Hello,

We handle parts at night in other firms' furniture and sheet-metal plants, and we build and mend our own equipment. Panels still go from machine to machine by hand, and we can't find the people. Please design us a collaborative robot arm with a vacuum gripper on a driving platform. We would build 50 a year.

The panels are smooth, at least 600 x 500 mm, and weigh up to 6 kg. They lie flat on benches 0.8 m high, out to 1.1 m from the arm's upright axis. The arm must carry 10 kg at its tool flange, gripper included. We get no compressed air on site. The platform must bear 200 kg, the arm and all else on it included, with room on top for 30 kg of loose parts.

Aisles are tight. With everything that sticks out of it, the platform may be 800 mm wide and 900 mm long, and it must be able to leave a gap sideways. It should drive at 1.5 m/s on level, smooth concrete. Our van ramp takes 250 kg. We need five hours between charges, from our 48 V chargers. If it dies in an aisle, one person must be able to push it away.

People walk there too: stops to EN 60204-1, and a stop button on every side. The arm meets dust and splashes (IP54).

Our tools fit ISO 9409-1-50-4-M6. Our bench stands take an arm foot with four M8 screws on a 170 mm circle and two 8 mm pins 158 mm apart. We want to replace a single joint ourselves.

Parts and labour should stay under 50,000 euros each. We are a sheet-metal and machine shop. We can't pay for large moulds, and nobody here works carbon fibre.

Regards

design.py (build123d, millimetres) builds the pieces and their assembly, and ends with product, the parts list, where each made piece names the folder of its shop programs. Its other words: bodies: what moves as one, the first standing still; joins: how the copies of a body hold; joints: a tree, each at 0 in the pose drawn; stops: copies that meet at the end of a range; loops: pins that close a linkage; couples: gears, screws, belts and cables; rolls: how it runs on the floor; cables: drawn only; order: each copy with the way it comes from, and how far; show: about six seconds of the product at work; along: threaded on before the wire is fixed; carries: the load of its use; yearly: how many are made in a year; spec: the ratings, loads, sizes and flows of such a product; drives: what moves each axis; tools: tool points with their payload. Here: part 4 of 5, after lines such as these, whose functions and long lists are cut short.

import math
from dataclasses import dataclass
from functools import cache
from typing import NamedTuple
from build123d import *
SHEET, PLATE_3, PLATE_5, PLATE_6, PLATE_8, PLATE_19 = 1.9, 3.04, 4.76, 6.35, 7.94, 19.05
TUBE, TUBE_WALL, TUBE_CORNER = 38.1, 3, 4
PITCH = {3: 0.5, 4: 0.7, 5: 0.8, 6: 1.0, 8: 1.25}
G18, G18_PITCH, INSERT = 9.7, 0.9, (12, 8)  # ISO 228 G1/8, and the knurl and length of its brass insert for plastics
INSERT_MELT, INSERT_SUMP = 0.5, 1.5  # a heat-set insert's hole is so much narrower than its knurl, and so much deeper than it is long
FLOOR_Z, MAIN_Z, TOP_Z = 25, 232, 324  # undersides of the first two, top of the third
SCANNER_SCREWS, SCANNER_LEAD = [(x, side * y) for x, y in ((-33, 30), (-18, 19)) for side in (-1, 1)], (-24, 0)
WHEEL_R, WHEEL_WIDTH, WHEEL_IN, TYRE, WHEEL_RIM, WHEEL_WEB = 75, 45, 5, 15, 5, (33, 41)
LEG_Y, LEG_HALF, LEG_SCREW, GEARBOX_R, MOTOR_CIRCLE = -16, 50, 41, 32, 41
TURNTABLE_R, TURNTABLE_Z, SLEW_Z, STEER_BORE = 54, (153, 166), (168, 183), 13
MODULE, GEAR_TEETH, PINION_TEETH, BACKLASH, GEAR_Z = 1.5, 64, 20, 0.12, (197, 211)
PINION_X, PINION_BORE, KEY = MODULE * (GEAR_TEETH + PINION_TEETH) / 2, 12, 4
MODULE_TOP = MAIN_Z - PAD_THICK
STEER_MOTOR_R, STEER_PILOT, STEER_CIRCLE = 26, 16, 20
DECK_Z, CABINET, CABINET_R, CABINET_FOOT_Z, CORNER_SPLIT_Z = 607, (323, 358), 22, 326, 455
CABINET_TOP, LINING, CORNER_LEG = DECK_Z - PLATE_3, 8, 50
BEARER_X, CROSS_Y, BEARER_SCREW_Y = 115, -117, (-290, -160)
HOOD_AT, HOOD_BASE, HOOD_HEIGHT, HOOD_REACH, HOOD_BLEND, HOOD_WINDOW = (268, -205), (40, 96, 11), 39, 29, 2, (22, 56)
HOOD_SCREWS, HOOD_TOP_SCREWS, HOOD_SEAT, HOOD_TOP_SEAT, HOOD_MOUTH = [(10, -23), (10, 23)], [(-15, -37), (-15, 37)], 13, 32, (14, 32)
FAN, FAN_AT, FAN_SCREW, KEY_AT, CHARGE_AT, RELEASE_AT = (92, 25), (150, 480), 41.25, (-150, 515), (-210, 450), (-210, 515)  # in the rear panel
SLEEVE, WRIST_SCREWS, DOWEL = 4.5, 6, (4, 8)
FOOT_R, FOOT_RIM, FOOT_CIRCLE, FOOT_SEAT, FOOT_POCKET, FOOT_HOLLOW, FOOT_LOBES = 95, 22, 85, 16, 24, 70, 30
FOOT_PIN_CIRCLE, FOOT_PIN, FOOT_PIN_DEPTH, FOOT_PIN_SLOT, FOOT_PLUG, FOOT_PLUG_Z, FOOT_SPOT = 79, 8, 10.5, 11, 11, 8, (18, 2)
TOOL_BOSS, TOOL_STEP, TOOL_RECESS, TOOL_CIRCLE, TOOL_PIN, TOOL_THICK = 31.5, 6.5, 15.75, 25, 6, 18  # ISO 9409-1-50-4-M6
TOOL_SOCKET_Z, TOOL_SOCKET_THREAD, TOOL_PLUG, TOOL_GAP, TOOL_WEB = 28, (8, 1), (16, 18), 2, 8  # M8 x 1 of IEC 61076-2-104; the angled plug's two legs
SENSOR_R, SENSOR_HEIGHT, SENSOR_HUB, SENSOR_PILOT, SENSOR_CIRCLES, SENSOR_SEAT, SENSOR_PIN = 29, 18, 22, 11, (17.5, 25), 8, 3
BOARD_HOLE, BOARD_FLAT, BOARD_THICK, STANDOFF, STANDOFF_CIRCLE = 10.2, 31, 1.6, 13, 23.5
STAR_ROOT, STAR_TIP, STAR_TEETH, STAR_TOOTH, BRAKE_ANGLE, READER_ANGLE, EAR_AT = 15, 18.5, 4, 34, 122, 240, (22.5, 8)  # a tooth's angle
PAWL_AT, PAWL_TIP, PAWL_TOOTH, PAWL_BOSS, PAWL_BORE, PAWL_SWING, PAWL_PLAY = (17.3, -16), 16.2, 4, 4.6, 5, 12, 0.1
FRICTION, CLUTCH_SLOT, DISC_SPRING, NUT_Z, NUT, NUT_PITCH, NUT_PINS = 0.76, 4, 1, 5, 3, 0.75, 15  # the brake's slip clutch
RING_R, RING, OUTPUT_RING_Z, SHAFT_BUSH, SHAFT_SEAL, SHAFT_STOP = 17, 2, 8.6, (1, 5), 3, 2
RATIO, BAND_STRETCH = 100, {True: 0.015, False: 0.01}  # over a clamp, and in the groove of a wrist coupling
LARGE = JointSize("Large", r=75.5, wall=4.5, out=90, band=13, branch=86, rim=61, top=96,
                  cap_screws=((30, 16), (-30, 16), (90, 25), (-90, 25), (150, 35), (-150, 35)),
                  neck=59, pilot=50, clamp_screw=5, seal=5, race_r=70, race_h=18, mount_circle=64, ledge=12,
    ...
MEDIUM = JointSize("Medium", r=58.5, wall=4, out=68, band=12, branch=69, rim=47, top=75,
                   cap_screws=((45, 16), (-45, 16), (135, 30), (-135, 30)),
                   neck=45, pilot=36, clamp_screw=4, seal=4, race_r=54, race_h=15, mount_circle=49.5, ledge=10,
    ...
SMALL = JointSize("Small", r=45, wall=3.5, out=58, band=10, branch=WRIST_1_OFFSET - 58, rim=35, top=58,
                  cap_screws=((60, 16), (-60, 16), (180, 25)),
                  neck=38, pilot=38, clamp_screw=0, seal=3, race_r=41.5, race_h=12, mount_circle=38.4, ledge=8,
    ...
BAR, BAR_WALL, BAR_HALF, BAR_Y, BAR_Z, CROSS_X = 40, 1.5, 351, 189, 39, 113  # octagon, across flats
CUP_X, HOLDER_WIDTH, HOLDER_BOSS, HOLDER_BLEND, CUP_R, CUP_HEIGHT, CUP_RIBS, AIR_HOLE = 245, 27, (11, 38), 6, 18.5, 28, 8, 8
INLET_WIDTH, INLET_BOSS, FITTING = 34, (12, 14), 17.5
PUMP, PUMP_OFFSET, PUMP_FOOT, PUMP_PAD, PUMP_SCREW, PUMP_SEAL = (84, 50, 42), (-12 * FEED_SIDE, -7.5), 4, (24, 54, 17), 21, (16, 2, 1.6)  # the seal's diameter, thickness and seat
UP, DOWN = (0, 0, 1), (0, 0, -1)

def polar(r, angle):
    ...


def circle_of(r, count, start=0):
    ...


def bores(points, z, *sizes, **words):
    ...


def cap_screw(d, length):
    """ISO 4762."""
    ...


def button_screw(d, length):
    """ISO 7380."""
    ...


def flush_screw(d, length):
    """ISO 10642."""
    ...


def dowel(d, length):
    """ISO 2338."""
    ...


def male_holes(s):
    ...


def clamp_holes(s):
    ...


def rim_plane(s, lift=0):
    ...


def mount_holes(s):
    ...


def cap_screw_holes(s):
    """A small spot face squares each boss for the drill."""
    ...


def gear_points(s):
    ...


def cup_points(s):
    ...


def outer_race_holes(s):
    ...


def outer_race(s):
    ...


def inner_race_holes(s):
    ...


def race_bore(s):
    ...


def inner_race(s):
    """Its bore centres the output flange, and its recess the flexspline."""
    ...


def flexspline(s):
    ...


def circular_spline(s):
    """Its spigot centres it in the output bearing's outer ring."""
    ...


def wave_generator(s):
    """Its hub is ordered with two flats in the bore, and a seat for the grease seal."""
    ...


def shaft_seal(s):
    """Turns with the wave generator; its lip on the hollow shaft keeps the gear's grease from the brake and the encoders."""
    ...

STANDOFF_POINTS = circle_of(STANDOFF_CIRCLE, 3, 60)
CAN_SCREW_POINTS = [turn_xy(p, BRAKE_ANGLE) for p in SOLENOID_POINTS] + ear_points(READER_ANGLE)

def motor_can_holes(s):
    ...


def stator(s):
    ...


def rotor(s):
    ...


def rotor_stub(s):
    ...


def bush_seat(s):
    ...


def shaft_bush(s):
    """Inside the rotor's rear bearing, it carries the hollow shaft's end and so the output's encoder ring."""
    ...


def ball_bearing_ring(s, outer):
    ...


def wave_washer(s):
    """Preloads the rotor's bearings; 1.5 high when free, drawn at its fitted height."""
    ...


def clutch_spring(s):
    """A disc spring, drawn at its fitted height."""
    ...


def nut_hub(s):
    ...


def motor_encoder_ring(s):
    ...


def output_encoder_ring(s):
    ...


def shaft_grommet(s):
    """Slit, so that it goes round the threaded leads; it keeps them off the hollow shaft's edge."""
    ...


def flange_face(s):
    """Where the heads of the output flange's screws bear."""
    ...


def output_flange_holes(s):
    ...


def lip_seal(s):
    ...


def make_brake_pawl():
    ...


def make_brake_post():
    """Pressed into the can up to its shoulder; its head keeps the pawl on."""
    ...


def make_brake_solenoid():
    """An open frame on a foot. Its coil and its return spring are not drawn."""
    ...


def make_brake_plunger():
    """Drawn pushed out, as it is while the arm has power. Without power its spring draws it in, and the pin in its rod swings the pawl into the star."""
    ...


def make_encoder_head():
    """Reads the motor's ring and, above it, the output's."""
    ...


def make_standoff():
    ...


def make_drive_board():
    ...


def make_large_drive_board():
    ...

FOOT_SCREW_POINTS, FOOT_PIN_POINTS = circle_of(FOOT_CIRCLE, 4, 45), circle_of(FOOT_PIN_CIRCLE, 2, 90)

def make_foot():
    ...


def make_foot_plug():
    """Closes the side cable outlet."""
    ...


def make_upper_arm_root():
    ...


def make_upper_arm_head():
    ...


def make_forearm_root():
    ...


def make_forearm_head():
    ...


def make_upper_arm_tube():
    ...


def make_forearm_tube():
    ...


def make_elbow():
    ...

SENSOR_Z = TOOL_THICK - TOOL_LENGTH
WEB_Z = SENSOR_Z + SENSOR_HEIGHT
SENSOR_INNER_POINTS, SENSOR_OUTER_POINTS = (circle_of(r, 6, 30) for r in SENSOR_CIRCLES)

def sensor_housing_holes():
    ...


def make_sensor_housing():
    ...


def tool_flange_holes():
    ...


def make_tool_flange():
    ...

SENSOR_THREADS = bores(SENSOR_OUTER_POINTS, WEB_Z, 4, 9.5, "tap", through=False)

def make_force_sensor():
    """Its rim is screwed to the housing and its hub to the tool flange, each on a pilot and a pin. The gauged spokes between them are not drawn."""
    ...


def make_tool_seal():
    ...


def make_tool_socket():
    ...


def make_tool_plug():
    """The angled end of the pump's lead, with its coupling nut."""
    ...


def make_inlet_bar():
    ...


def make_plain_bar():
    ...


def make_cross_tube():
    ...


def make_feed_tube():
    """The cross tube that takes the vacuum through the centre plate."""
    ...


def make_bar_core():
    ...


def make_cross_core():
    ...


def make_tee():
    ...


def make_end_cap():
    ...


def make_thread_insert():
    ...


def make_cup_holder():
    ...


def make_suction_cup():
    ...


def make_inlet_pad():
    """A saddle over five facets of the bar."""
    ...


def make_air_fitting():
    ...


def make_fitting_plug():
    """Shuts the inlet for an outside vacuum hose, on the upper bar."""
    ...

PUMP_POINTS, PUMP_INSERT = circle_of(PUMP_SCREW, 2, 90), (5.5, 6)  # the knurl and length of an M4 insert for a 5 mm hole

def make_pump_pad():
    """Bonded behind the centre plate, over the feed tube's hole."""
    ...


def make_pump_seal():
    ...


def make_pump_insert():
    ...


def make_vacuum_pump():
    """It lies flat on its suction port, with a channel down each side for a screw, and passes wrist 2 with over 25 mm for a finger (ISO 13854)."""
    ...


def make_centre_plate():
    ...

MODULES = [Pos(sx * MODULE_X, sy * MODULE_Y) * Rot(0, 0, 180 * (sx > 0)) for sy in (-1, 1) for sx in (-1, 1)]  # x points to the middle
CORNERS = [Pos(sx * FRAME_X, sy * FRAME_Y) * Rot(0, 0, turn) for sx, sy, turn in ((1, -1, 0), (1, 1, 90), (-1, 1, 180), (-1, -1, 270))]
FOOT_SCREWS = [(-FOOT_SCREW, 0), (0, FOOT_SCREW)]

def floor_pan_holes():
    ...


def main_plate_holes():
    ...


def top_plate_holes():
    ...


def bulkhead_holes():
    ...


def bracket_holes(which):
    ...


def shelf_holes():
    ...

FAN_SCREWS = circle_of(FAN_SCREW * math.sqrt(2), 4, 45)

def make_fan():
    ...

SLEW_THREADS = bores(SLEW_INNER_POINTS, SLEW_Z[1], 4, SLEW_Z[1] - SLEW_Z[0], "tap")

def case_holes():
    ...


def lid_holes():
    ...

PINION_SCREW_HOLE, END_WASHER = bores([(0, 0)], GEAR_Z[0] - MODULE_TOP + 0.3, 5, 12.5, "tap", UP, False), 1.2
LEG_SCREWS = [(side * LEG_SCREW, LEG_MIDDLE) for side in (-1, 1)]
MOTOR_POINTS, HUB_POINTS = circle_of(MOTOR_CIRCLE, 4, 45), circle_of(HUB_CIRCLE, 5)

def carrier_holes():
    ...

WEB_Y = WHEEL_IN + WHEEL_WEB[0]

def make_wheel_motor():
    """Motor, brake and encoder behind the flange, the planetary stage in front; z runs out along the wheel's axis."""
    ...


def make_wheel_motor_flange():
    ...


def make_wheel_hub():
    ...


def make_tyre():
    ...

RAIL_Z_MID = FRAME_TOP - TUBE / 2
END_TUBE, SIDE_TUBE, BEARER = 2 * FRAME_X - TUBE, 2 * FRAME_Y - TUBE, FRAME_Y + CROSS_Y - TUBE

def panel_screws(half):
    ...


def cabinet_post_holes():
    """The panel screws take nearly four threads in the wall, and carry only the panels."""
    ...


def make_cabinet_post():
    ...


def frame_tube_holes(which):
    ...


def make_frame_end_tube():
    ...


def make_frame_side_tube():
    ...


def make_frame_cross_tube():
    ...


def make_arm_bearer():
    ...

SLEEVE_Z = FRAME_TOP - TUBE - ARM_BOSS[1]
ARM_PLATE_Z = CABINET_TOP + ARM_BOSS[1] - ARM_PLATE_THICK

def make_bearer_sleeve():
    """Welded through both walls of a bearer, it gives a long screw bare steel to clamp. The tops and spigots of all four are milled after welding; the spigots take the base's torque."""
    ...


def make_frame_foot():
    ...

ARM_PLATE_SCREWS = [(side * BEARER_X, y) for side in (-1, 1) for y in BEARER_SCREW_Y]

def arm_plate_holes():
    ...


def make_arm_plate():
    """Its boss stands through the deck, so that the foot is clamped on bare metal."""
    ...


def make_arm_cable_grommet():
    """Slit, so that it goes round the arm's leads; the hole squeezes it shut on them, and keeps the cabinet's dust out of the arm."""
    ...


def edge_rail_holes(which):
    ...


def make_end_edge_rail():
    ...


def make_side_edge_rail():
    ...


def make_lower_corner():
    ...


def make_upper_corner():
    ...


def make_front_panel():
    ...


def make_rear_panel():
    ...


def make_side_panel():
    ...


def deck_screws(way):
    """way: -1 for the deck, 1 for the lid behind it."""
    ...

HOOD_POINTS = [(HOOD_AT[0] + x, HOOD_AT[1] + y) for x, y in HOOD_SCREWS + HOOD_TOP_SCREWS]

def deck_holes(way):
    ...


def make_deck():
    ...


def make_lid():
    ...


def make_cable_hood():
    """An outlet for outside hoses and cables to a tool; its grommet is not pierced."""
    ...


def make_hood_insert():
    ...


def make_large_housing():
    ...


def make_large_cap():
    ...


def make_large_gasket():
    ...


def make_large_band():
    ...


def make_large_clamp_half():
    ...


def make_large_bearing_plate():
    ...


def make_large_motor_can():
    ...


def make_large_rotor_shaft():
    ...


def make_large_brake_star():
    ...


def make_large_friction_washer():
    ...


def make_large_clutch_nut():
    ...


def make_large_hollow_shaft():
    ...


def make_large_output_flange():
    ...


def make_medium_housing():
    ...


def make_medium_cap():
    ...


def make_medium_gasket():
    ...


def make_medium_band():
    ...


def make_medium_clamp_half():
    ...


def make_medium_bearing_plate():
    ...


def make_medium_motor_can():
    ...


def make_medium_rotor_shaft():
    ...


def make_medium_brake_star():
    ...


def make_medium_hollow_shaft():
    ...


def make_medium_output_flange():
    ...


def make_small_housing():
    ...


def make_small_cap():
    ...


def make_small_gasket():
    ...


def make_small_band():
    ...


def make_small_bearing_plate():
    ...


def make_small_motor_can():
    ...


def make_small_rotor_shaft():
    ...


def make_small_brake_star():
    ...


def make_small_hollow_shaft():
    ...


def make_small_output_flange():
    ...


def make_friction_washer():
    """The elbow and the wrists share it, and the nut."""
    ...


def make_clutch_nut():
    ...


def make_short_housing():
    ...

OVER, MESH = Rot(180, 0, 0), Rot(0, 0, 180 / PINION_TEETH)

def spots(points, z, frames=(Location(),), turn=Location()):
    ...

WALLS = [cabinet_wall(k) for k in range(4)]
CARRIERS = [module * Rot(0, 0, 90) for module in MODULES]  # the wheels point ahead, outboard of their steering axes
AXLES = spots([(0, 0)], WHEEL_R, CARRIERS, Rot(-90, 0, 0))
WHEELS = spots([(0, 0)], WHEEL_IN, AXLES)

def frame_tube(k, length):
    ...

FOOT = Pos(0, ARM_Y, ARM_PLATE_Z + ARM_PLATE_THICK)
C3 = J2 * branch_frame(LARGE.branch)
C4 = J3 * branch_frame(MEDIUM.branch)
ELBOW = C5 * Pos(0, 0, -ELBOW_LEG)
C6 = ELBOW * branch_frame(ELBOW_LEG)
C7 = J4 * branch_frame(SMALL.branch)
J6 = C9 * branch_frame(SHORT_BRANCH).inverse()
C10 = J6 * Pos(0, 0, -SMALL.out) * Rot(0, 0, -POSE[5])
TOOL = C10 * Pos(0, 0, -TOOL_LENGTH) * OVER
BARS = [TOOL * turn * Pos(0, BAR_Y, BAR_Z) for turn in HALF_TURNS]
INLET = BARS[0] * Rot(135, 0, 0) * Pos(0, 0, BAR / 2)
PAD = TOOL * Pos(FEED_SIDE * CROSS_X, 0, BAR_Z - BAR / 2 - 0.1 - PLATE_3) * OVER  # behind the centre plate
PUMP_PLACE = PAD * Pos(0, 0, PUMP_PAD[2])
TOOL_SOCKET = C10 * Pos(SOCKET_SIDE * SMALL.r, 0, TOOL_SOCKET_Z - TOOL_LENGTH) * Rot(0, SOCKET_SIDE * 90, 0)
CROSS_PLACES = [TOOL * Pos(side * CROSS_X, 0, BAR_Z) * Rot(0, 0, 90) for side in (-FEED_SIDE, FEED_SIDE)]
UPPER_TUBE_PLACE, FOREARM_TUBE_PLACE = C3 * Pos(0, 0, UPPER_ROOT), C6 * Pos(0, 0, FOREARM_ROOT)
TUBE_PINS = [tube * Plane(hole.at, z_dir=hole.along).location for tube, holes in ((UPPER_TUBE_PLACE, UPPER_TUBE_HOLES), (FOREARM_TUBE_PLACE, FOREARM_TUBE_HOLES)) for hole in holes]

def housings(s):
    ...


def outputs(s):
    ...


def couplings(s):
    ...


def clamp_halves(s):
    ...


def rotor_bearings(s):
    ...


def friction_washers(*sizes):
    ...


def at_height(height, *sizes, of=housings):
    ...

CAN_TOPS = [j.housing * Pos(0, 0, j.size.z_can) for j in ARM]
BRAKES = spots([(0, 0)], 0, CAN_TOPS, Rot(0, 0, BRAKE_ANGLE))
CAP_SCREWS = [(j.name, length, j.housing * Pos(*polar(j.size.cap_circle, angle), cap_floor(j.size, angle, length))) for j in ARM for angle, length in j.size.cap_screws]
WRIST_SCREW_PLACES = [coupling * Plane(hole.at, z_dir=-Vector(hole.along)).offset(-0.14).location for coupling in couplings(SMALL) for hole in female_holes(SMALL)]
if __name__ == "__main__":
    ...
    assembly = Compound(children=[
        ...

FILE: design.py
        *[place * cap_screw(8, 20) for place in spots(LEG_SCREWS, TURNTABLE_Z[1] - 8, CARRIERS)],  # Carrier screw
        *[place * make_wheel_motor() for place in AXLES],  # Wheel motor
        *[place * cap_screw(5, 25) for place in spots(MOTOR_POINTS, LEG_Y - 7, AXLES, OVER)],  # Wheel motor screw
        *[place * make_wheel_motor_flange() for place in AXLES],  # Wheel motor flange
        *[place * make_wheel_hub() for place in WHEELS],  # Wheel hub
        *[place * make_tyre() for place in WHEELS],  # Tyre
        *[place * cap_screw(5, 16) for place in spots(HUB_POINTS, WHEEL_WEB[1], WHEELS)],  # Wheel screw
        *[place * make_frame_foot() for place in spots([(0, 0)], TOP_Z, CORNERS)],  # Frame foot
        *[place * make_cabinet_post() for place in spots([(0, 0)], TOP_Z + PLATE_5, CORNERS)],  # Cabinet post
        *[place * cap_screw(6, 12) for place in spots(FOOT_SCREWS, TOP_Z + PLATE_5, CORNERS)],  # Frame screw
        *[place * make_frame_end_tube() for place in (frame_tube(0, END_TUBE), frame_tube(2, END_TUBE))],  # Frame end tube
        *[place * make_frame_side_tube() for place in (frame_tube(1, SIDE_TUBE), frame_tube(3, SIDE_TUBE))],  # Frame side tube
        Pos(-END_TUBE / 2, CROSS_Y, RAIL_Z_MID) * Rot(0, 90, 0) * make_frame_cross_tube(),  # Frame cross tube-1
        *[place * make_arm_bearer() for place in spots([(-BEARER_X, CROSS_Y - TUBE / 2), (BEARER_X, CROSS_Y - TUBE / 2)], RAIL_Z_MID, turn=Rot(90, 0, 0))],  # Arm bearer
        *[place * make_bearer_sleeve() for place in spots(ARM_PLATE_SCREWS, SLEEVE_Z)],  # Bearer sleeve
        Pos(0, 0, ARM_PLATE_Z) * make_arm_plate(),  # Arm plate-1
        *[place * cap_screw(8, 60) for place in spots(ARM_PLATE_SCREWS, SLEEVE_Z, turn=OVER)],  # Arm plate screw
        *[place * make_lower_corner() for place in CORNERS],  # Lower corner
        *[place * make_upper_corner() for place in CORNERS],  # Upper corner
        *[place * make_end_edge_rail() for place in (WALLS[0] * Rot(0, 90, 0), WALLS[2] * Rot(0, 90, 0))],  # End edge rail
        *[place * make_side_edge_rail() for place in (WALLS[1] * Rot(0, 90, 0), WALLS[3] * Rot(0, 90, 0))],  # Side edge rail
        WALLS[0] * make_front_panel(),  # Front panel-1
        WALLS[2] * make_rear_panel(),  # Rear panel-1
        *[place * make_side_panel() for place in WALLS[1::2]],  # Side panel
        *[place * button_screw(5, 16) for place in [place for k in range(4) for place in spots(panel_screws(CABINET[k % 2]), SHEET, [WALLS[k]])]],  # Panel screw
        WALLS[2] * Pos(*FAN_AT, 0) * make_fan(),  # Fan-1
        *[place * button_screw(4, 10) for place in spots(FAN_SCREWS, SHEET, [WALLS[2] * Pos(*FAN_AT, 0)])],  # Fan screw
        Pos(0, 0, CABINET_TOP) * make_deck(),  # Deck-1
        Pos(0, 0, CABINET_TOP) * make_lid(),  # Lid-1
        *[place * flush_screw(4, 10) for place in spots(deck_screws(-1) + deck_screws(1), DECK_Z)],  # Deck screw
        Pos(*HOOD_AT, DECK_Z) * make_cable_hood(),  # Cable hood-1
        Pos(*HOOD_AT, DECK_Z) * make_hood_insert(),  # Hood insert-1
        *[place * cap_screw(4, 16) for place in spots(HOOD_POINTS[:2], DECK_Z + HOOD_SEAT)],  # Hood screw
        *[place * cap_screw(4, 35) for place in spots(HOOD_POINTS[2:], DECK_Z + HOOD_TOP_SEAT)],  # Hood top screw
        FOOT * make_arm_cable_grommet(),  # Arm cable grommet-1
        FOOT * make_foot(),  # Foot-1
        *[place * cap_screw(8, 35) for place in spots(FOOT_SCREW_POINTS, FOOT_SEAT, [FOOT])],  # Foot screw
        *[place * dowel(FOOT_PIN, 20) for place in spots(FOOT_PIN_POINTS, -10.5, [FOOT])],  # Foot pin
        FOOT * Pos(FOOT_R - FOOT_SPOT[1], 0, FOOT_PLUG_Z) * Rot(0, 90, 0) * make_foot_plug(),  # Foot plug-1
        *[place * make_large_housing() for place in housings(LARGE)],  # Large housing
        *[place * make_large_cap() for place in housings(LARGE)],  # Large cap
        *[place * make_large_bearing_plate() for place in housings(LARGE)],  # Large bearing plate
        *[place * make_large_motor_can() for place in housings(LARGE)],  # Large motor can
        *[place * make_large_rotor_shaft() for place in housings(LARGE)],  # Large rotor shaft
        *[place * make_large_gasket() for place in spots([(0, 0)], 0, housings(LARGE), rim_plane(LARGE, -0.1).location)],  # Large gasket
        *[place * outer_race(LARGE) for place in housings(LARGE)],  # Large bearing outer ring
        *[place * circular_spline(LARGE) for place in housings(LARGE)],  # Large circular spline
        *[place * wave_generator(LARGE) for place in housings(LARGE)],  # Large wave generator
        *[place * stator(LARGE) for place in housings(LARGE)],  # Large stator
        *[place * rotor(LARGE) for place in housings(LARGE)],  # Large rotor
        *[place * wave_washer(LARGE) for place in housings(LARGE)],  # Large wave washer
        *[place * motor_encoder_ring(LARGE) for place in housings(LARGE)],  # Large motor encoder ring
        *[place * lip_seal(LARGE) for place in housings(LARGE)],  # Large lip seal
        *[place * inner_race(LARGE) for place in outputs(LARGE)],  # Large bearing inner ring
        *[place * flexspline(LARGE) for place in outputs(LARGE)],  # Large flexspline
        *[place * output_encoder_ring(LARGE) for place in outputs(LARGE)],  # Large output encoder ring
        *[place * ball_bearing_ring(LARGE, True) for place in rotor_bearings(LARGE)],  # Large rotor bearing outer ring
        *[place * ball_bearing_ring(LARGE, False) for place in rotor_bearings(LARGE)],  # Large rotor bearing inner ring
        *[place * make_large_brake_star() for place in at_height("z_star", LARGE)],  # Large brake star
        *[place * clutch_spring(LARGE) for place in housings(LARGE)],  # Large clutch spring
        *[place * make_large_friction_washer() for place in friction_washers(LARGE)],  # Large friction washer
        *[place * make_large_clutch_nut() for place in at_height("z_nut", LARGE)],  # Large clutch nut
        *[place * shaft_bush(LARGE) for place in at_height("z_bush", LARGE)],  # Large shaft bush
        *[place * shaft_seal(LARGE) for place in at_height("z_wave", LARGE)],  # Large shaft seal
        *[place * shaft_grommet(LARGE) for place in at_height("z_shaft_top", LARGE, of=outputs)],  # Large shaft grommet
        *[place * make_large_output_flange() for place in spots([(0, 0)], -LARGE.out, outputs(LARGE))],  # Large output flange
        *[place * make_large_hollow_shaft() for place in spots([(0, 0)], flange_face(LARGE) + SHAFT_STOP - LARGE.out, outputs(LARGE))],  # Large hollow shaft
        *[place * cap_screw(8, 20) for place in spots(cup_points(LARGE), LARGE.z_ledge + 4, outputs(LARGE))],  # Large flexspline screw
        *[place * cap_screw(8, 25) for place in spots(circle_of(LARGE.flange_circle, 6, 30), flange_face(LARGE) - LARGE.out, outputs(LARGE), OVER)],  # Large flange screw
        *[place * cap_screw(5, 16) for place in spots([h.at[:2] for h in mount_holes(LARGE)], LARGE.z_ledge - LARGE.screw - 1, housings(LARGE), OVER)],  # Large mount screw
        *[place * cap_screw(5, 40) for place in spots(gear_points(LARGE), LARGE.z_gear + 2 * LARGE.flange, housings(LARGE))],  # Large gear screw
        *[place * make_large_band() for place in couplings(LARGE)],  # Large band
        *[place * make_large_clamp_half() for place in clamp_halves(LARGE)],  # Large clamp half
        *[place * cap_screw(5, 25) for place in spots([(LARGE.clamp_r, LARGE.clamp_seat)], 0, clamp_halves(LARGE), Rot(-90, 0, 0))],  # Large clamp screw
        *[place * make_medium_housing() for place in housings(MEDIUM)],  # Medium housing
        *[place * make_medium_cap() for place in housings(MEDIUM)],  # Medium cap
        *[place * make_medium_bearing_plate() for place in housings(MEDIUM)],  # Medium bearing plate
        *[place * make_medium_motor_can() for place in housings(MEDIUM)],  # Medium motor can
        *[place * make_medium_rotor_shaft() for place in housings(MEDIUM)],  # Medium rotor shaft
        *[place * make_medium_gasket() for place in spots([(0, 0)], 0, housings(MEDIUM), rim_plane(MEDIUM, -0.1).location)],  # Medium gasket
        *[place * outer_race(MEDIUM) for place in housings(MEDIUM)],  # Medium bearing outer ring
        *[place * circular_spline(MEDIUM) for place in housings(MEDIUM)],  # Medium circular spline
        *[place * wave_generator(MEDIUM) for place in housings(MEDIUM)],  # Medium wave generator
        *[place * stator(MEDIUM) for place in housings(MEDIUM)],  # Medium stator
        *[place * rotor(MEDIUM) for place in housings(MEDIUM)],  # Medium rotor
        *[place * wave_washer(MEDIUM) for place in housings(MEDIUM)],  # Medium wave washer
        *[place * motor_encoder_ring(MEDIUM) for place in housings(MEDIUM)],  # Medium motor encoder ring
        *[place * lip_seal(MEDIUM) for place in housings(MEDIUM)],  # Medium lip seal
        *[place * inner_race(MEDIUM) for place in outputs(MEDIUM)],  # Medium bearing inner ring
        *[place * flexspline(MEDIUM) for place in outputs(MEDIUM)],  # Medium flexspline
        *[place * output_encoder_ring(MEDIUM) for place in outputs(MEDIUM)],  # Medium output encoder ring
        *[place * ball_bearing_ring(MEDIUM, True) for place in rotor_bearings(MEDIUM)],  # Medium rotor bearing outer ring
        *[place * ball_bearing_ring(MEDIUM, False) for place in rotor_bearings(MEDIUM)],  # Medium rotor bearing inner ring
        *[place * make_medium_brake_star() for place in at_height("z_star", MEDIUM)],  # Medium brake star
        *[place * clutch_spring(MEDIUM) for place in housings(MEDIUM)],  # Medium clutch spring
        *[place * make_medium_output_flange() for place in spots([(0, 0)], -MEDIUM.out, outputs(MEDIUM))],  # Medium output flange
        *[place * make_medium_hollow_shaft() for place in spots([(0, 0)], flange_face(MEDIUM) + SHAFT_STOP - MEDIUM.out, outputs(MEDIUM))],  # Medium hollow shaft
        *[place * cap_screw(6, 16) for place in spots(cup_points(MEDIUM), MEDIUM.z_ledge + 4, outputs(MEDIUM))],  # Medium flexspline screw
        *[place * cap_screw(6, 20) for place in spots(circle_of(MEDIUM.flange_circle, 6, 30), flange_face(MEDIUM) - MEDIUM.out, outputs(MEDIUM), OVER)],  # Medium flange screw
        *[place * cap_screw(4, 12) for place in spots([h.at[:2] for h in mount_holes(MEDIUM)], MEDIUM.z_ledge - MEDIUM.screw - 1, housings(MEDIUM), OVER)],  # Medium mount screw
        *[place * cap_screw(4, 30) for place in spots(gear_points(MEDIUM), MEDIUM.z_gear + 2 * MEDIUM.flange, housings(MEDIUM))],  # Medium gear screw
        *[place * make_medium_band() for place in couplings(MEDIUM)],  # Medium band
        *[place * make_medium_clamp_half() for place in clamp_halves(MEDIUM)],  # Medium clamp half
        *[place * cap_screw(4, 20) for place in spots([(MEDIUM.clamp_r, MEDIUM.clamp_seat)], 0, clamp_halves(MEDIUM), Rot(-90, 0, 0))],  # Medium clamp screw
        *[place * make_small_housing() for place in housings(SMALL)[:2]],  # Small housing
        J6 * make_short_housing(),  # Short housing-1
        *[place * make_small_cap() for place in housings(SMALL)],  # Small cap
        *[place * make_small_bearing_plate() for place in housings(SMALL)],  # Small bearing plate
        *[place * make_small_motor_can() for place in housings(SMALL)],  # Small motor can
        *[place * make_small_rotor_shaft() for place in housings(SMALL)],  # Small rotor shaft
        *[place * make_small_gasket() for place in spots([(0, 0)], 0, housings(SMALL), rim_plane(SMALL, -0.1).location)],  # Small gasket
        *[place * outer_race(SMALL) for place in housings(SMALL)],  # Small bearing outer ring
        *[place * circular_spline(SMALL) for place in housings(SMALL)],  # Small circular spline
        *[place * wave_generator(SMALL) for place in housings(SMALL)],  # Small wave generator
        *[place * stator(SMALL) for place in housings(SMALL)],  # Small stator
        *[place * rotor(SMALL) for place in housings(SMALL)],  # Small rotor
        *[place * wave_washer(SMALL) for place in housings(SMALL)],  # Small wave washer
        *[place * motor_encoder_ring(SMALL) for place in housings(SMALL)],  # Small motor encoder ring
        *[place * lip_seal(SMALL) for place in housings(SMALL)],  # Small lip seal
        *[place * inner_race(SMALL) for place in outputs(SMALL)],  # Small bearing inner ring
        *[place * flexspline(SMALL) for place in outputs(SMALL)],  # Small flexspline
        *[place * output_encoder_ring(SMALL) for place in outputs(SMALL)],  # Small output encoder ring
        *[place * ball_bearing_ring(SMALL, True) for place in rotor_bearings(SMALL)],  # Small rotor bearing outer ring
        *[place * ball_bearing_ring(SMALL, False) for place in rotor_bearings(SMALL)],  # Small rotor bearing inner ring
        *[place * make_small_brake_star() for place in at_height("z_star", SMALL)],  # Small brake star
        *[place * clutch_spring(SMALL) for place in housings(SMALL)],  # Small clutch spring
        *[place * make_small_output_flange() for place in spots([(0, 0)], -SMALL.out, outputs(SMALL))],  # Small output flange
        *[place * make_small_hollow_shaft() for place in spots([(0, 0)], flange_face(SMALL) + SHAFT_STOP - SMALL.out, outputs(SMALL))],  # Small hollow shaft
        *[place * cap_screw(5, 12) for place in spots(cup_points(SMALL), SMALL.z_ledge + 4, outputs(SMALL))],  # Small flexspline screw
        *[place * cap_screw(4, 16) for place in spots(circle_of(SMALL.flange_circle, 6, 30), flange_face(SMALL) - SMALL.out, outputs(SMALL), OVER)],  # Small flange screw
        *[place * cap_screw(3, 10) for place in spots([h.at[:2] for h in mount_holes(SMALL)], SMALL.z_ledge - SMALL.screw - 1, housings(SMALL), OVER)],  # Small mount screw
        *[place * cap_screw(3, 25) for place in spots(gear_points(SMALL), SMALL.z_gear + 2 * SMALL.flange, housings(SMALL))],  # Small gear screw
        *[place * make_small_band() for place in couplings(SMALL)],  # Small band
        *[place * make_friction_washer() for place in friction_washers(MEDIUM, SMALL)],  # Friction washer
        *[place * make_clutch_nut() for place in at_height("z_nut", MEDIUM, SMALL)],  # Clutch nut
        *[place * shaft_bush(MEDIUM) for place in at_height("z_bush", MEDIUM, SMALL)],  # Shaft bush
        *[place * shaft_seal(MEDIUM) for place in at_height("z_wave", MEDIUM, SMALL)],  # Shaft seal
        *[place * shaft_grommet(MEDIUM) for place in at_height("z_shaft_top", MEDIUM, SMALL, of=outputs)],  # Shaft grommet
        *[place * dowel(*DOWEL) for place in [place for s in (LARGE, MEDIUM) for place in spots([(s.dowel_r, 0)], -DOWEL[1] / 2 - 0.3, couplings(s))]],  # Coupling dowel
        *[place * flush_screw(3, 12) for place in WRIST_SCREW_PLACES],  # Wrist screw
        *[place * cap_screw(3, 16) for place in [place for _, length, place in CAP_SCREWS if length == 16]],  # Cap screw 16
        *[place * cap_screw(3, 25) for place in [place for _, length, place in CAP_SCREWS if length == 25]],  # Cap screw 25
        *[place * cap_screw(3, 30) for place in [place for _, length, place in CAP_SCREWS if length == 30]],  # Cap screw 30
        *[place * cap_screw(3, 35) for place in [place for _, length, place in CAP_SCREWS if length == 35]],  # Cap screw 35
        *[place * make_brake_post() for place in spots([PAWL_AT], 0, BRAKES)],  # Brake post
        *[place * make_brake_pawl() for place in spots([PAWL_AT], PAWL_PLAY, BRAKES, Rot(0, 0, -PAWL_SWING))],  # Brake pawl
        *[place * make_brake_solenoid() for place in BRAKES],  # Brake solenoid
        *[place * make_brake_plunger() for place in BRAKES],  # Brake plunger
        *[place * make_encoder_head() for place in spots([(0, 0)], 0, CAN_TOPS, Rot(0, 0, READER_ANGLE))],  # Encoder head
        *[place * cap_screw(3, 6) for place in spots(CAN_SCREW_POINTS, 2, CAN_TOPS)],  # Can screw
        *[place * make_standoff() for place in spots(STANDOFF_POINTS, 0, CAN_TOPS)],  # Standoff
        *[place * make_large_drive_board() for place in at_height("z_board", LARGE, MEDIUM)],  # Large drive board
        *[place * make_drive_board() for place in at_height("z_board", SMALL)],  # Drive board
        *[place * cap_screw(3, 6) for place in spots(STANDOFF_POINTS, STANDOFF + BOARD_THICK, CAN_TOPS)],  # Board screw
        C3 * make_upper_arm_root(),  # Upper arm root-1
        UPPER_TUBE_PLACE * make_upper_arm_tube(),  # Upper arm tube-1
        C4 * make_upper_arm_head(),  # Upper arm head-1
        ELBOW * make_elbow(),  # Elbow-1
        C6 * make_forearm_root(),  # Forearm root-1
        FOREARM_TUBE_PLACE * make_forearm_tube(),  # Forearm tube-1
        C7 * make_forearm_head(),  # Forearm head-1
        *[place * dowel(*DOWEL) for place in TUBE_PINS],  # Tube pin
        C10 * make_sensor_housing(),  # Sensor housing-1
        C10 * make_tool_flange(),  # Tool flange-1
        C10 * make_force_sensor(),  # Force sensor-1
        *[place * cap_screw(4, 16) for place in spots(SENSOR_INNER_POINTS, SENSOR_Z + SENSOR_SEAT, [C10]) + spots(SENSOR_OUTER_POINTS, WEB_Z + TOOL_WEB, [C10])],  # Sensor screw
        C10 * make_tool_seal(),  # Tool seal-1
        TOOL_SOCKET * make_tool_socket(),  # Tool socket-1
        TOOL_SOCKET * make_tool_plug(),  # Tool plug-1
        TOOL * make_centre_plate(),  # Centre plate-1
        *[place * button_screw(6, 12) for place in spots(circle_of(TOOL_CIRCLE, 4), PLATE_3, [TOOL])],  # Tool screw
        TOOL * Pos(*polar(TOOL_CIRCLE, 45), -5.5) * dowel(TOOL_PIN, 8),  # Tool pin-1
        BARS[0] * make_inlet_bar(),  # Inlet bar-1
        BARS[1] * make_plain_bar(),  # Plain bar-1
        CROSS_PLACES[0] * make_cross_tube(),  # Cross tube-1
        CROSS_PLACES[1] * make_feed_tube(),  # Feed tube-1
        *[place * make_bar_core() for place in BARS],  # Bar core
        *[place * make_cross_core() for place in CROSS_PLACES],  # Cross core
        *[place * make_tee() for place in spots([(-CROSS_X, 0), (CROSS_X, 0)], 0, BARS)],  # Tee
        *[place * make_end_cap() for place in [bar * Pos(side * BAR_HALF, 0, 0) * Rot(0, -90 * side, 0) for bar in BARS for side in (-1, 1)]],  # End cap
        *[place * make_cup_holder() for place in spots([(-CUP_X, 0), (CUP_X, 0)], 0, BARS)],  # Cup holder
        *[place * make_suction_cup() for place in spots([(-CUP_X, 0), (CUP_X, 0)], HOLDER_BOSS[1], BARS)],  # Suction cup
        *[place * make_thread_insert() for place in spots([(-CUP_X, 0), (CUP_X, 0)], HOLDER_BOSS[1], BARS) + spots([(0, 0)], INLET_BOSS[1], [INLET])],  # Thread insert
        INLET * make_inlet_pad(),  # Inlet pad-1
        INLET * Pos(0, 0, INLET_BOSS[1]) * make_air_fitting(),  # Air fitting-1
        INLET * Pos(0, 0, INLET_BOSS[1] + FITTING) * make_fitting_plug(),  # Fitting plug-1
        PAD * make_pump_pad(),  # Pump pad-1
        *[place * make_pump_insert() for place in spots(PUMP_POINTS, 0, [PUMP_PLACE])],  # Pump insert
        PUMP_PLACE * Pos(0, 0, -PUMP_SEAL[2] - 0.2) * make_pump_seal(),  # Pump seal-1
        PUMP_PLACE * make_vacuum_pump(),  # Vacuum pump-1
        *[place * cap_screw(4, 10) for place in spots(PUMP_POINTS, PUMP_FOOT, [PUMP_PLACE])],  # Pump screw
    ])


# ================================================================ product
def copies(piece, count, k=0):
    """The k-th lot of so many copies of a piece."""
    return [f"{piece}-{k * count + n + 1}" for n in range(count)]


def copy_of(piece, k=0):
    return f"{piece}-{k + 1}"


def way(frame, direction=UP):
    return [round(c, 6) for c in (frame * Pos(*direction)).position - frame.position]


def point(frame, *at):
    return [round(c, 3) for c in (frame * Pos(*at)).position]


def put(names, direction=None, travel=0, frame=Location()):
    names = [names] if isinstance(names, str) else names
    return {"put": names, "from": way(frame, direction), "travel": travel} if direction else {"put": names}


def group(name, *steps):
    return {"group": name, "steps": list(steps)}


def threads(holes):
    return [{"male": False, "d": h.d, "pitch": h.fine or PITCH[h.d], "from": list(h.at), "to": list(Vector(h.at) + Vector(h.along) * h.depth)} for h in holes if h.kind == "tap"]


def male_thread(d, pitch, z0, z1):
    return {"male": True, "d": d, "pitch": pitch, "from": [0, 0, z0], "to": [0, 0, z1]}


def made(piece, material, finish, holes=(), **more):
    return {piece: {"folder": piece.lower().replace(" ", "_"), "material": material, "finish": finish, **({"threads": threads(holes)} if threads(holes) else {}), **more}}


def bought(piece, name, finish, grams, holes=(), **more):
    return {piece: {"bought": name, "finish": finish, "grams": grams, **({"threads": threads(holes)} if holes else {}), **more}}


STEEL, ALU, SHEET_ALU, PROFILE, CAST = "mild steel S235", "aluminium 6061-T6", "aluminium 5052-H32", "aluminium 6063-T6", "aluminium A356"
BLACK, WHITE, GREY, BRIGHT = "#1c1c1e paint", "#cfd0cf paint", "#85878a paint", "aluminium"
BLACK_PLASTIC, NAVY, ANODISED = "#1b1b1c plastic", "#141c46 plastic", "#202022 anodised aluminium"
STEERING_MOTOR = "servo gearmotor 48 V 100 W, planetary 25:1, 7.5 N m, with 0.3 N m brake and encoder"
WHEEL_MOTOR = "flat servo gearmotor 48 V 300 W, planetary 12:1, 11 N m, with 0.5 N m brake and safety sine-cosine encoder, output bearing for 1.7 kN"
SLIP_RING = "capsule slip ring 36 mm, 60 V, three rings of 20 A and twelve of 2 A"
BRAKE_SOLENOID = "open-frame push solenoid 20 x 12 x 11 with 0.5 N return spring, 290 ohm, 1.5 N at 48 V for 0.2 s, held at 1 W"

pieces = {
    **made("Floor pan", STEEL, BLACK, floor_pan_holes()), **made("Battery keeper", STEEL, BLACK), **made("Main plate", STEEL, BLACK, main_plate_holes()), **made("Top plate", STEEL, BLACK, top_plate_holes()),
    **made("Bulkhead", STEEL, BLACK, bulkhead_holes()), **made("Web", STEEL, BLACK), **made("Chassis post", STEEL, BLACK), **made("Module pad", STEEL, BLACK),
    **made("Skirt bracket", STEEL, BLACK, bracket_holes("skirt")), **made("Cover bracket", STEEL, BLACK, bracket_holes("cover")), **made("Skirt lug", STEEL, BLACK, bracket_holes("lug")),
    **made("End skirt", "ABS", WHITE), **made("Side skirt", "ABS", WHITE), **made("End cover", "ABS", WHITE), **made("Side cover", "ABS", WHITE),
    **made("Skirt seam strip", "acrylic", NAVY), **made("Cover seam strip", "acrylic", NAVY),
    **made("Shelf", SHEET_ALU, BRIGHT, shelf_holes()),
    **made("Steering housing", ALU, ANODISED, case_holes()), **made("Steering lid", ALU, ANODISED, lid_holes()),
    **made("Steering gear", "alloy steel 42CrMo4", "blackened steel"), **made("Pinion", "alloy steel 42CrMo4", "blackened steel"),
    **made("Turntable", ALU, BRIGHT), **made("Wheel carrier", ALU, BRIGHT, carrier_holes()), **made("Wheel hub", ALU, BRIGHT), **made("Tyre", "rubber NR", "black rubber"),

    **made("Frame foot", STEEL, BLACK), **made("Cabinet post", STEEL, BLACK, cabinet_post_holes()), **made("Frame end tube", STEEL, BLACK, frame_tube_holes("end")),
    **made("Frame side tube", STEEL, BLACK, frame_tube_holes("side")), **made("Frame cross tube", STEEL, BLACK), **made("Arm bearer", STEEL, BLACK), **made("Bearer sleeve", STEEL, BLACK),
    **made("Arm plate", ALU, BRIGHT, arm_plate_holes()), **made("Lower corner", "PETG", "#d8d9dc paint"), **made("Upper corner", "PETG", "#d8d9dc paint"),
    **made("End edge rail", PROFILE, "#d8d9dc paint", edge_rail_holes("end")), **made("Side edge rail", PROFILE, "#d8d9dc paint", edge_rail_holes("side")),
    **made("Front panel", SHEET_ALU, WHITE), **made("Rear panel", SHEET_ALU, WHITE), **made("Side panel", SHEET_ALU, WHITE),
    **made("Deck", SHEET_ALU, "#9a9a96 paint", deck_holes(-1)), **made("Lid", SHEET_ALU, "#c6c5c0 paint"), **made("Cable hood", "PETG", BLACK_PLASTIC),
    **made("Foot", ALU, BRIGHT), **made("Short housing", CAST, GREY, mount_holes(SMALL) + cap_screw_holes(SMALL)), **made("Elbow", CAST, GREY),
    **made("Upper arm root", ALU, BRIGHT), **made("Upper arm tube", ALU, BRIGHT), **made("Upper arm head", ALU, BRIGHT),
    **made("Forearm root", ALU, BRIGHT), **made("Forearm tube", ALU, BRIGHT), **made("Forearm head", ALU, BRIGHT, male_holes(SMALL)),
    **made("Sensor housing", ALU, BRIGHT, sensor_housing_holes()), **made("Tool flange", ALU, BRIGHT, tool_flange_holes()),
    **made("Drive board", "FR4", "green plastic"), **made("Large drive board", "FR4", "green plastic"),
    **made("Brake pawl", "alloy steel 42CrMo4", "blackened steel"), **made("Brake post", "alloy steel 42CrMo4", "steel"),
    **made("Bar core", "foam", "#e6e2d6 plastic"), **made("Cross core", "foam", "#e6e2d6 plastic"),
    **made("Centre plate", SHEET_ALU, ANODISED), **made("Inlet bar", PROFILE, ANODISED), **made("Plain bar", PROFILE, ANODISED), **made("Cross tube", PROFILE, ANODISED), **made("Feed tube", PROFILE, ANODISED),
    **made("Tee", "PETG", BLACK), **made("End cap", "PETG", BLACK), **made("Cup holder", "PETG", BLACK), **made("Inlet pad", "PETG", BLACK), **made("Pump pad", "PETG", BLACK),
    **bought("Stop button", "emergency stop button 22 mm, two NC contacts 24 V", "#b3202a plastic", 12),
    **bought("Stop switch", "emergency stop button 22 mm, two NC contacts 24 V", "#e8b81c plastic", 45, threads=[male_thread(22, 1, -1, -12)]),
    **bought("Stop switch nut", "ring nut M22x1", BLACK_PLASTIC, 3, threads=[{**male_thread(22, 1, 0, -6), "male": False}]),
    **bought("Light strip", "LED status strip 24 V 3 W with diffuser", "#2ee66e plastic", 35),
    **bought("Safety scanner", "safety laser scanner 24 V 4 W, 275 degrees, with Ethernet data output", "#e8b81c paint", 520, bores(SCANNER_SCREWS, 0, 5, 9, "tap")),
    **bought("Scanner window", "safety laser scanner 24 V 4 W, 275 degrees, with Ethernet data output", "#101012 plastic", 150),
    **bought("Battery", "LiFePO4 battery pack 48 V 21 Ah with protection, thermistor and remote disconnect", "#2a2c30 plastic", 11000),
    **bought("Servo drive", "two-channel servo drive 48 V 25 A with safe torque off, brake outputs and a 24 V input that lifts the brakes while the drive is dead", "#303236 paint", 320),
    **bought("Computer", "fanless industrial PC 24 V 35 W with wireless network", "#303236 paint", 1300),
    **bought("Converter", "DC converter 48 V to 24 V 240 W with remote on/off", BRIGHT, 620), **bought("Charge receiver", "inductive charge receiver 48 V 500 W", BLACK_PLASTIC, 600),
    **bought("Mounting rail", "mounting rail EN 60715 35 x 7.5", "zinc steel", 58), **bought("Safety controller", "programmable safety controller 24 V 8 W with Ethernet, rail clip", "#e8b81c plastic", 520),
    **bought("Network switch", "eight-port Ethernet switch 24 V 4 W, rail clip", "#8c9096 plastic", 250), **bought("Contactor", "DC contactor 48 V 150 A with mirror contact, coil 24 V, rail clip", "#8c9096 plastic", 480),
    **bought("Fuse block", "isolator and fuse block 48 V 150 A, eight ways with negative bar, rail clip", "#d8d8d4 plastic", 350),
    **bought("Speed monitor", "safety controller expansion 24 V 4 W: safe speed and ramp monitor for four encoders, with safe inputs and outputs, rail clip", "#e8b81c plastic", 260),
    **bought("Precharge relay", "force-guided relay 60 V DC 6 A, two NO contacts and one NC, coil 24 V, rail clip", "#8c9096 plastic", 150),
    **bought("Precharge resistor", "wirewound resistor 10 ohm 50 W in an aluminium housing", BRIGHT, 40),
    **bought("Backup battery", "DC UPS 24 V 60 W with LiFePO4 battery 1.5 Ah, charger, output fuse, protection and thermistor, rail clip", "#8c9096 plastic", 750),
    **bought("Breaker block", "electronic circuit breaker 24 V, twelve channels of 1 to 4 A, with negative bar", "#8c9096 plastic", 220),
    **bought("Branch fuse block", "blade fuse block 58 V 150 A, six ways with negative bar and cover", BLACK_PLASTIC, 220),
    **bought("Arm controller", "DC arm controller 48 V 1200 W with regulated bus, brake chopper, 24 V logic supply input and fan", "#9da0a4 paint", 4300),
    **bought("Vacuum pump", "vacuum pump 24 V 20 W, 12 l/min, with intake filter, non-return valve, normally closed vent valve and pressure switch", "#303236 paint", 420),
    **bought("Pump seal", "sealing washer 8 x 16 x 2", "black rubber", 0.4, material="rubber NBR"), "Pump insert": {"bought": "INSERT M4x6"},
    **bought("Fan", "fan 92 x 25 mm 24 V 3 W", BLACK_PLASTIC, 95, bores(FAN_SCREWS, 0, 4, 10, "tap")), **bought("Hood insert", "split cable grommet insert", "black rubber", 12, material="rubber EPDM"),
    **bought("Steering bearing outer ring", "crossed roller bearing RU66, 35 x 95 x 15", "steel", 370), **bought("Steering bearing inner ring", "crossed roller bearing RU66, 35 x 95 x 15", "steel", 250, SLEW_THREADS),
    **bought("Slip ring", SLIP_RING, BLACK_PLASTIC, 110), **bought("Slip ring rotor", SLIP_RING, BLACK_PLASTIC, 40),
    **bought("Steering motor", STEERING_MOTOR, "#303236 paint", 1120, bores(circle_of(STEER_CIRCLE, 4, 45), 0, 4, 9, "tap", UP)),
    **bought("Steering motor shaft", STEERING_MOTOR, "steel", 52, PINION_SCREW_HOLE), **bought("Pinion washer", "large washer ISO 7093, 5.3 x 15 x 1.2", "zinc steel", 1.5),
    **bought("Steering encoder ring", "absolute magnetic encoder ring 61 x 79", BLACK_PLASTIC, 28), **bought("Steering encoder head", "absolute encoder read head 5 V", BLACK_PLASTIC, 8),
    **bought("Wheel motor", WHEEL_MOTOR, "#303236 paint", 2100), **bought("Wheel motor flange", WHEEL_MOTOR, "steel", 250, bores(HUB_POINTS, WEB_Y, 5, 10, "tap")),
    **bought("Foot plug", "blanking plug 11 mm", "black rubber", 1, material="rubber EPDM"),
    **bought("Arm cable grommet", "split sealing grommet for a 50 mm hole, drilled for one lead of 2.2 mm and two of 2.6 mm", "black rubber", 33, material="rubber EPDM"),
    **bought("Brake solenoid", BRAKE_SOLENOID, "zinc steel", 13), **bought("Brake plunger", BRAKE_SOLENOID, "steel", 2.5),
    **bought("Encoder head", "two-track absolute encoder read head 3.3 V", BLACK_PLASTIC, 2),
    **bought("Standoff", f"hexagon standoff M3 x {STANDOFF}, male and female", "brass", 2, threads=[male_thread(3, 0.5, 0, -5), {**male_thread(3, 0.5, STANDOFF, STANDOFF - 7), "male": False}]),
    **bought("Force sensor", "six-axis force and torque sensor 24 V, 500 N and 60 N m, with tool I/O", BRIGHT, 130, SENSOR_THREADS),
    **bought("Tool seal", "wiper ring 63 x 67 x 4", "black rubber", 1.5, material="silicone"),
    **bought("Tool socket", "M8 eight-pin panel socket with M8x1 mounting thread", "nickel", 5, threads=[male_thread(*TOOL_SOCKET_THREAD, 0, -12), male_thread(*TOOL_SOCKET_THREAD, 2.5, 8)]),
    **bought("Tool plug", "M8 eight-pin angled plug", BLACK_PLASTIC, 7, threads=[{**male_thread(*TOOL_SOCKET_THREAD, 3, 8), "male": False}]),
    **bought("Suction cup", "bellows suction cup 37 mm with touch valve and G1/8 nipple", "#1767c8 plastic", 16, threads=[male_thread(G18, G18_PITCH, 0, -7)]),
    **bought("Thread insert", f"heat-set thread insert G1/8, knurl {INSERT[0]} mm, for a hole of {INSERT[0] - INSERT_MELT}", "brass", 2.6, threads=[{**male_thread(G18, G18_PITCH, 0, -INSERT[1]), "male": False}]),
    **bought("Air fitting", "push-in fitting G1/8 for 4 mm hose, with sealing ring", "nickel", 9, threads=[male_thread(G18, G18_PITCH, 0, -6)]), **bought("Fitting plug", "blanking plug for 4 mm push-in fittings", BLACK_PLASTIC, 0.3),
    **{piece: {"bought": name, "finish": "black rubber", "grams": grams, "material": "rubber EPDM"} for piece, name, grams in (
        ("Shaft grommet", "slit grommet for a 12 mm hole", 0.3), ("Large shaft grommet", "slit grommet for a 15 mm hole", 0.4),
        ("Lead bush", "grommet for a 10 mm hole", 0.6), ("Scanner bush", "grommet for a 20 mm hole", 1.2),
        ("Hatch liner", "edge protection strip, 440 mm", 7), ("Slot liner", "edge protection strip, 330 mm", 5))},
    **bought("Key switch", "key switch 22 mm, two NO contacts 60 V", BLACK_PLASTIC, 55, threads=[male_thread(22, 1, -1, -12)]),
    **bought("Release button", "guarded push button 22 mm, one NO and one NC contact 24 V 4 A", "#1767c8 plastic", 45, threads=[male_thread(22, 1, -1, -12)]),
    **bought("Charge socket", "keyed charging socket 22 mm, 58 V 15 A, with touch-safe contacts and a pilot contact that the plug opens", BLACK_PLASTIC, 35, threads=[male_thread(22, 1, -1, -12)]),
    **{piece: {"bought": name, "finish": "stainless steel" if piece.startswith(("Cover", "Panel", "Deck", "Tool", "Cap", "Fan", "Foot", "Hood")) else "blackened steel"} for piece, name in {
        "Cover screw": "ISO7380 M5x10", "Scanner screw": "ISO4762 M5x12", "Battery screw": "ISO4762 M5x12", "Rail screw": "ISO4762 M4x6", "Shelf screw": "ISO4762 M6x12", "Device screw": "ISO4762 M4x8",
        "Lid dowel": "ISO2338 5x16", "Module screw": "ISO4762 M6x30", "Slip ring screw": "ISO4762 M3x10", "Steering bearing screw": "ISO4762 M4x20", "Steering motor screw": "ISO4762 M4x16", "Steering encoder screw": "ISO4762 M3x8",
        "Steering gear screw": "ISO4762 M4x35", "Turntable screw": "ISO4762 M4x16", "Pinion screw": "ISO7380 M5x10", "Carrier screw": "ISO4762 M8x20", "Wheel motor screw": "ISO4762 M5x25", "Wheel screw": "ISO4762 M5x16",
        "Frame screw": "ISO4762 M6x12", "Arm plate screw": "ISO4762 M8x60", "Panel screw": "ISO7380 M5x16", "Fan screw": "ISO7380 M4x10", "Deck screw": "ISO10642 M4x10", "Hood screw": "ISO4762 M4x16",
        "Hood top screw": "ISO4762 M4x35",
        "Foot screw": "ISO4762 M8x35", "Foot pin": "ISO2338 8x20", "Coupling dowel": "ISO2338 4x8", "Wrist screw": "ISO10642 M3x12", "Can screw": "ISO4762 M3x6", "Board screw": "ISO4762 M3x6", "Tool screw": "ISO7380 M6x12", "Tool pin": "ISO2338 6x8",
        "Tube pin": "ISO2338 4x8", "Sensor screw": "ISO4762 M4x16", "Pump screw": "ISO4762 M4x10",
        **{f"Cap screw {length}": f"ISO4762 M3x{length}" for length in (16, 25, 30, 35)},
        "Large flexspline screw": "ISO4762 M8x20", "Large flange screw": "ISO4762 M8x25", "Large mount screw": "ISO4762 M5x16", "Large gear screw": "ISO4762 M5x40", "Large clamp screw": "ISO4762 M5x25",
        "Medium flexspline screw": "ISO4762 M6x16", "Medium flange screw": "ISO4762 M6x20", "Medium mount screw": "ISO4762 M4x12", "Medium gear screw": "ISO4762 M4x30", "Medium clamp screw": "ISO4762 M4x20",
        "Small flexspline screw": "ISO4762 M5x12", "Small flange screw": "ISO4762 M4x16", "Small mount screw": "ISO4762 M3x10", "Small gear screw": "ISO4762 M3x25"}.items()},
}
# For each joint size: the gear's frame size, the motor's rating, and the grams of outer ring, inner ring, circular spline, flexspline, wave generator, stator and rotor.
for s, frame_size, motor, grams in ((LARGE, 32, "800 W, 3.8 N m", (1300, 600, 570, 150, 335, 1050, 470)), (MEDIUM, 25, "550 W, 1.8 N m", (620, 290, 265, 75, 155, 370, 200)),
                                    (SMALL, 20, "150 W, 0.45 N m", (300, 145, 175, 48, 78, 140, 40))):
    n, gear = s.name, f"{'high-torque ' * s.clamped}strain wave reducer set size {frame_size}, ratio {RATIO}"
    ball = {"bought": f"BEARING {s.bearing[0]}"} if s.clamped else {"bought": "thin ball bearing {}-2Z, {} x {} x {}".format(*s.bearing), "finish": "steel", "grams": 3}
    race, servo = f"crossed roller bearing {2 * race_bore(s)} x {2 * s.race_r:g} x {s.race_h} with flange and mounting holes", f"frameless servo motor {2 * s.stator_r:g} x {s.stack} mm, 48 V {motor}"
    pieces |= {
        **made(f"{n} housing", CAST, GREY, mount_holes(s) + cap_screw_holes(s)), **made(f"{n} cap", "PP", "#6fa8c8 plastic"), **made(f"{n} gasket", "rubber EPDM", "black rubber"),
        **made(f"{n} band", "rubber EPDM", "black rubber"), **made(f"{n} bearing plate", ALU, BRIGHT), **made(f"{n} motor can", ALU, BRIGHT, motor_can_holes(s)),
        **made(f"{n} rotor shaft", "alloy steel 42CrMo4", "steel", threads=[male_thread(2 * rotor_stub(s), NUT_PITCH, s.z_nut + NUT, s.z_nut - DISC_SPRING)]),
        **bought(f"{n} clutch spring", "disc spring {} x {:g} x {}, free height {}, {} N at its fitted {}".format(2 * STAR_ROOT, 2 * rotor_stub(s) + 0.2, *s.spring, DISC_SPRING), "blackened steel", round(math.pi * (STAR_ROOT ** 2 - rotor_stub(s) ** 2) * s.spring[0] * 0.00785, 1), material="spring steel"),
        **made(f"{n} brake star", "stainless spring steel 301", "stainless steel"), **made(f"{n} hollow shaft", "stainless steel 304", "stainless steel"),
        **made(f"{n} output flange", "aluminium 7075-T6", BRIGHT, output_flange_holes(s)),
        **bought(f"{n} bearing outer ring", race, "steel", grams[0], outer_race_holes(s)), **bought(f"{n} bearing inner ring", race, "steel", grams[1], inner_race_holes(s)),
        **bought(f"{n} circular spline", gear, "steel", grams[2]), **bought(f"{n} flexspline", gear, "steel", grams[3]), **bought(f"{n} wave generator", gear, "steel", grams[4]),
        **bought(f"{n} stator", servo, "copper", grams[5]), **bought(f"{n} rotor", servo, "nickel", grams[6]),
        f"{n} rotor bearing outer ring": ball, f"{n} rotor bearing inner ring": ball,
        **bought(f"{n} wave washer", f"bearing preload wave washer for {s.bearing[2]} mm bore", "blackened steel", 1 if s.clamped else 0.6),
        **bought(f"{n} motor encoder ring", f"magnetic encoder ring {2 * nut_hub(s):g} x {2 * RING_R}", BLACK_PLASTIC, 4), **bought(f"{n} output encoder ring", f"absolute magnetic encoder ring {s.tube} x {2 * RING_R}", BLACK_PLASTIC, 6),
        **bought(f"{n} lip seal", f"rotary lip seal {2 * s.neck} x {2 * s.race_r:g} x {s.seal}", "black rubber", round(s.r / 8), material="rubber NBR"),
        **(made(f"{n} clamp half", "alloy steel 42CrMo4", "blackened steel", clamp_holes(s)) if s.clamped else {})}


def shared(s, piece):
    """The name of a piece that the elbow shares with the wrists."""
    return f"Large {piece}" if s is LARGE else piece.capitalize()


for s in (LARGE, MEDIUM):
    pieces |= {
        **made(shared(s, "friction washer"), "phosphor bronze", "bronze"),
        **made(shared(s, "clutch nut"), "free-cutting steel 11SMnPb30", "blackened steel", threads=[{**male_thread(2 * rotor_stub(s), NUT_PITCH, 0, NUT), "male": False}]),
        **bought(shared(s, "shaft bush"), f"PTFE-lined plain bush {s.tube} x {2 * bush_seat(s):g} x {SHAFT_BUSH[1]}", "bronze", 1.7),
        **bought(shared(s, "shaft seal"), f"rotary lip seal {s.tube} x {s.tube_seal} x {SHAFT_SEAL}", "black rubber", 1, material="rubber NBR")}

LINKS = ("platform", "shoulder link", "upper arm", "forearm", "wrist 1 link", "wrist 2 link", "tool")
bodies = {link: [] for link in LINKS}
joins, joints, stops, loops, couples, drives, order = [], [], [], [], [], [], []
FRONT, BACK, LEFT, RIGHT = (0, -1, 0), (0, 1, 0), (-1, 0, 0), (1, 0, 0)
OUTWARD = (FRONT, RIGHT, BACK, LEFT)

# Screws that stay in, in the joints, couplings, wheel modules and frame, are set with medium threadlocker. Cables are tied to the plates and posts that they pass.
# The chassis is MIG welded and then coated; threads, and the seats of the wheel modules and of the cabinet's feet, are masked.
joins += [[part, "Floor pan-1", "weld"] for part in copies("Bulkhead", 2) + copies("Web", 4) + copies("Skirt bracket", 4) + copies("Skirt lug", 4) + copies("Battery keeper", 2)]
joins += [[part, "Main plate-1", "weld"] for part in copies("Bulkhead", 2) + copies("Web", 4) + copies("Cover bracket", 4) + copies("Chassis post", 8) + copies("Module pad", 4)]
joins += [[post, "Top plate-1", "weld"] for post in copies("Chassis post", 8)]
order += [put("Floor pan-1"), put(copies("Bulkhead", 2) + copies("Battery keeper", 2), UP, 40), put(copies("Web", 4), UP, 220), put("Main plate-1", UP, 40), put(copies("Chassis post", 8), UP, 40), put("Top plate-1", UP, 40),
          put(copies("Module pad", 4), DOWN, 230)]
order += [put([copy_of("Skirt bracket", k), copy_of("Cover bracket", k), copy_of("Skirt lug", k)], OUTWARD[k], 30) for k in range(4)]

GROMMETS = copies("Hatch liner", 2) + copies("Lead bush", 8) + copies("Scanner bush", 2)
joins += [[part, "Main plate-1", "press"] for part in GROMMETS] + [[copy_of("Slot liner", k), copy_of("Bulkhead", k), "press"] for k in range(2)]
order += [put(GROMMETS, UP, 15), put("Slot liner-1", FRONT, 15), put("Slot liner-2", BACK, 15)]

# The four wheel modules are built on the bench and go in from below.
for k, (module, carrier, axle) in enumerate(zip(MODULES, CARRIERS, AXLES)):
    name, c = ("front left", "front right", "rear left", "rear right")[k], lambda piece: copy_of(piece, k)
    steer, wheel, pinion = f"{name} steering", f"{name} wheel", f"{name} pinion"
    bodies[f"{name} carrier"] = ([c(p) for p in ("Steering bearing inner ring", "Steering gear", "Steering encoder ring", "Turntable", "Wheel carrier", "Wheel motor", "Slip ring rotor")]
                                 + copies("Steering gear screw", 8, k) + copies("Turntable screw", 6, k) + copies("Carrier screw", 2, k) + copies("Wheel motor screw", 4, k))
    bodies[wheel], bodies[pinion] = [c("Wheel motor flange"), c("Wheel hub"), c("Tyre")] + copies("Wheel screw", 5, k), [c(p) for p in ("Steering motor shaft", "Pinion", "Pinion washer", "Pinion screw")]
    joints += [{"name": steer, "type": "hinge", "on": "platform", "moves": f"{name} carrier", "at": point(module, 0, 0, sum(SLEW_Z) / 2), "axis": UP, "range": [-180, 180]},
               {"name": pinion, "type": "hinge", "on": "platform", "moves": pinion, "at": point(module, PINION_X, 0, MODULE_TOP), "axis": UP},
               {"name": wheel, "type": "hinge", "on": f"{name} carrier", "moves": wheel, "at": point(axle, 0, 0, WHEEL_IN + WHEEL_WIDTH / 2), "axis": RIGHT}]
    couples.append({"follows": pinion, "drive": steer, "ratio": -GEAR_TEETH / PINION_TEETH, "between": [c("Pinion"), c("Steering gear")]})
    drives += [{"joint": steer, "by": [c("Steering motor"), c("Steering motor shaft")], "rated": 23, "peak": 60, "speed": 180, "brake": True},
               {"joint": wheel, "by": [c("Wheel motor"), c("Wheel motor flange")], "rated": 11, "peak": 33, "speed": 1530, "brake": True}]
    joins += [[c("Steering encoder ring"), c("Steering gear"), "glue"], [c("Tyre"), c("Wheel hub"), "overmould"],
              *([pin, c("Steering housing"), "press"] for pin in copies("Lid dowel", 2, k))]
    order += [
        group(f"{name} tyre", put(c("Wheel hub")), {"put": [c("Tyre")], "in_place": "poured"}),
        group(f"{name} leg", put(c("Wheel carrier")), put(c("Turntable"), UP, 20), put(copies("Carrier screw", 2, k), UP, 30)),
        group(f"{name} lid", put(c("Steering lid")), put([c("Steering motor"), c("Steering motor shaft")], UP, 50), put(copies("Steering motor screw", 4, k), DOWN, 50), put(c("Pinion"), DOWN, 25),
              put(c("Pinion washer"), DOWN, 10), put(c("Pinion screw"), DOWN, 20), put(c("Steering encoder head"), DOWN, 35), put(copies("Steering encoder screw", 2, k), DOWN, 35)),
        group(f"{name} module", put(c("Steering housing")), put([c("Steering bearing outer ring"), c("Steering bearing inner ring")], DOWN, 20), put(copies("Steering bearing screw", 8, k), DOWN, 30),
              put(f"@{name} leg", DOWN, 20), put(copies("Turntable screw", 6, k), DOWN, 150), put([c("Wheel motor"), c("Wheel motor flange")], DOWN, 110, axle), put(copies("Wheel motor screw", 4, k), DOWN, 90, axle),
              put(f"@{name} tyre", UP, 60, axle), put(copies("Wheel screw", 5, k), UP, 25, axle),
              put(c("Steering gear"), UP, 50), put(c("Steering encoder ring"), UP, 20), put(copies("Steering gear screw", 8, k), UP, 70),
              put(copies("Lid dowel", 2, k), UP, 20), put(f"@{name} lid", UP, 45), put([c("Slip ring"), c("Slip ring rotor")], UP, 25), put(copies("Slip ring screw", 3, k), UP, 60)),
        put(f"@{name} module", DOWN, 380), put(copies("Module screw", 4, k), UP, 40)]
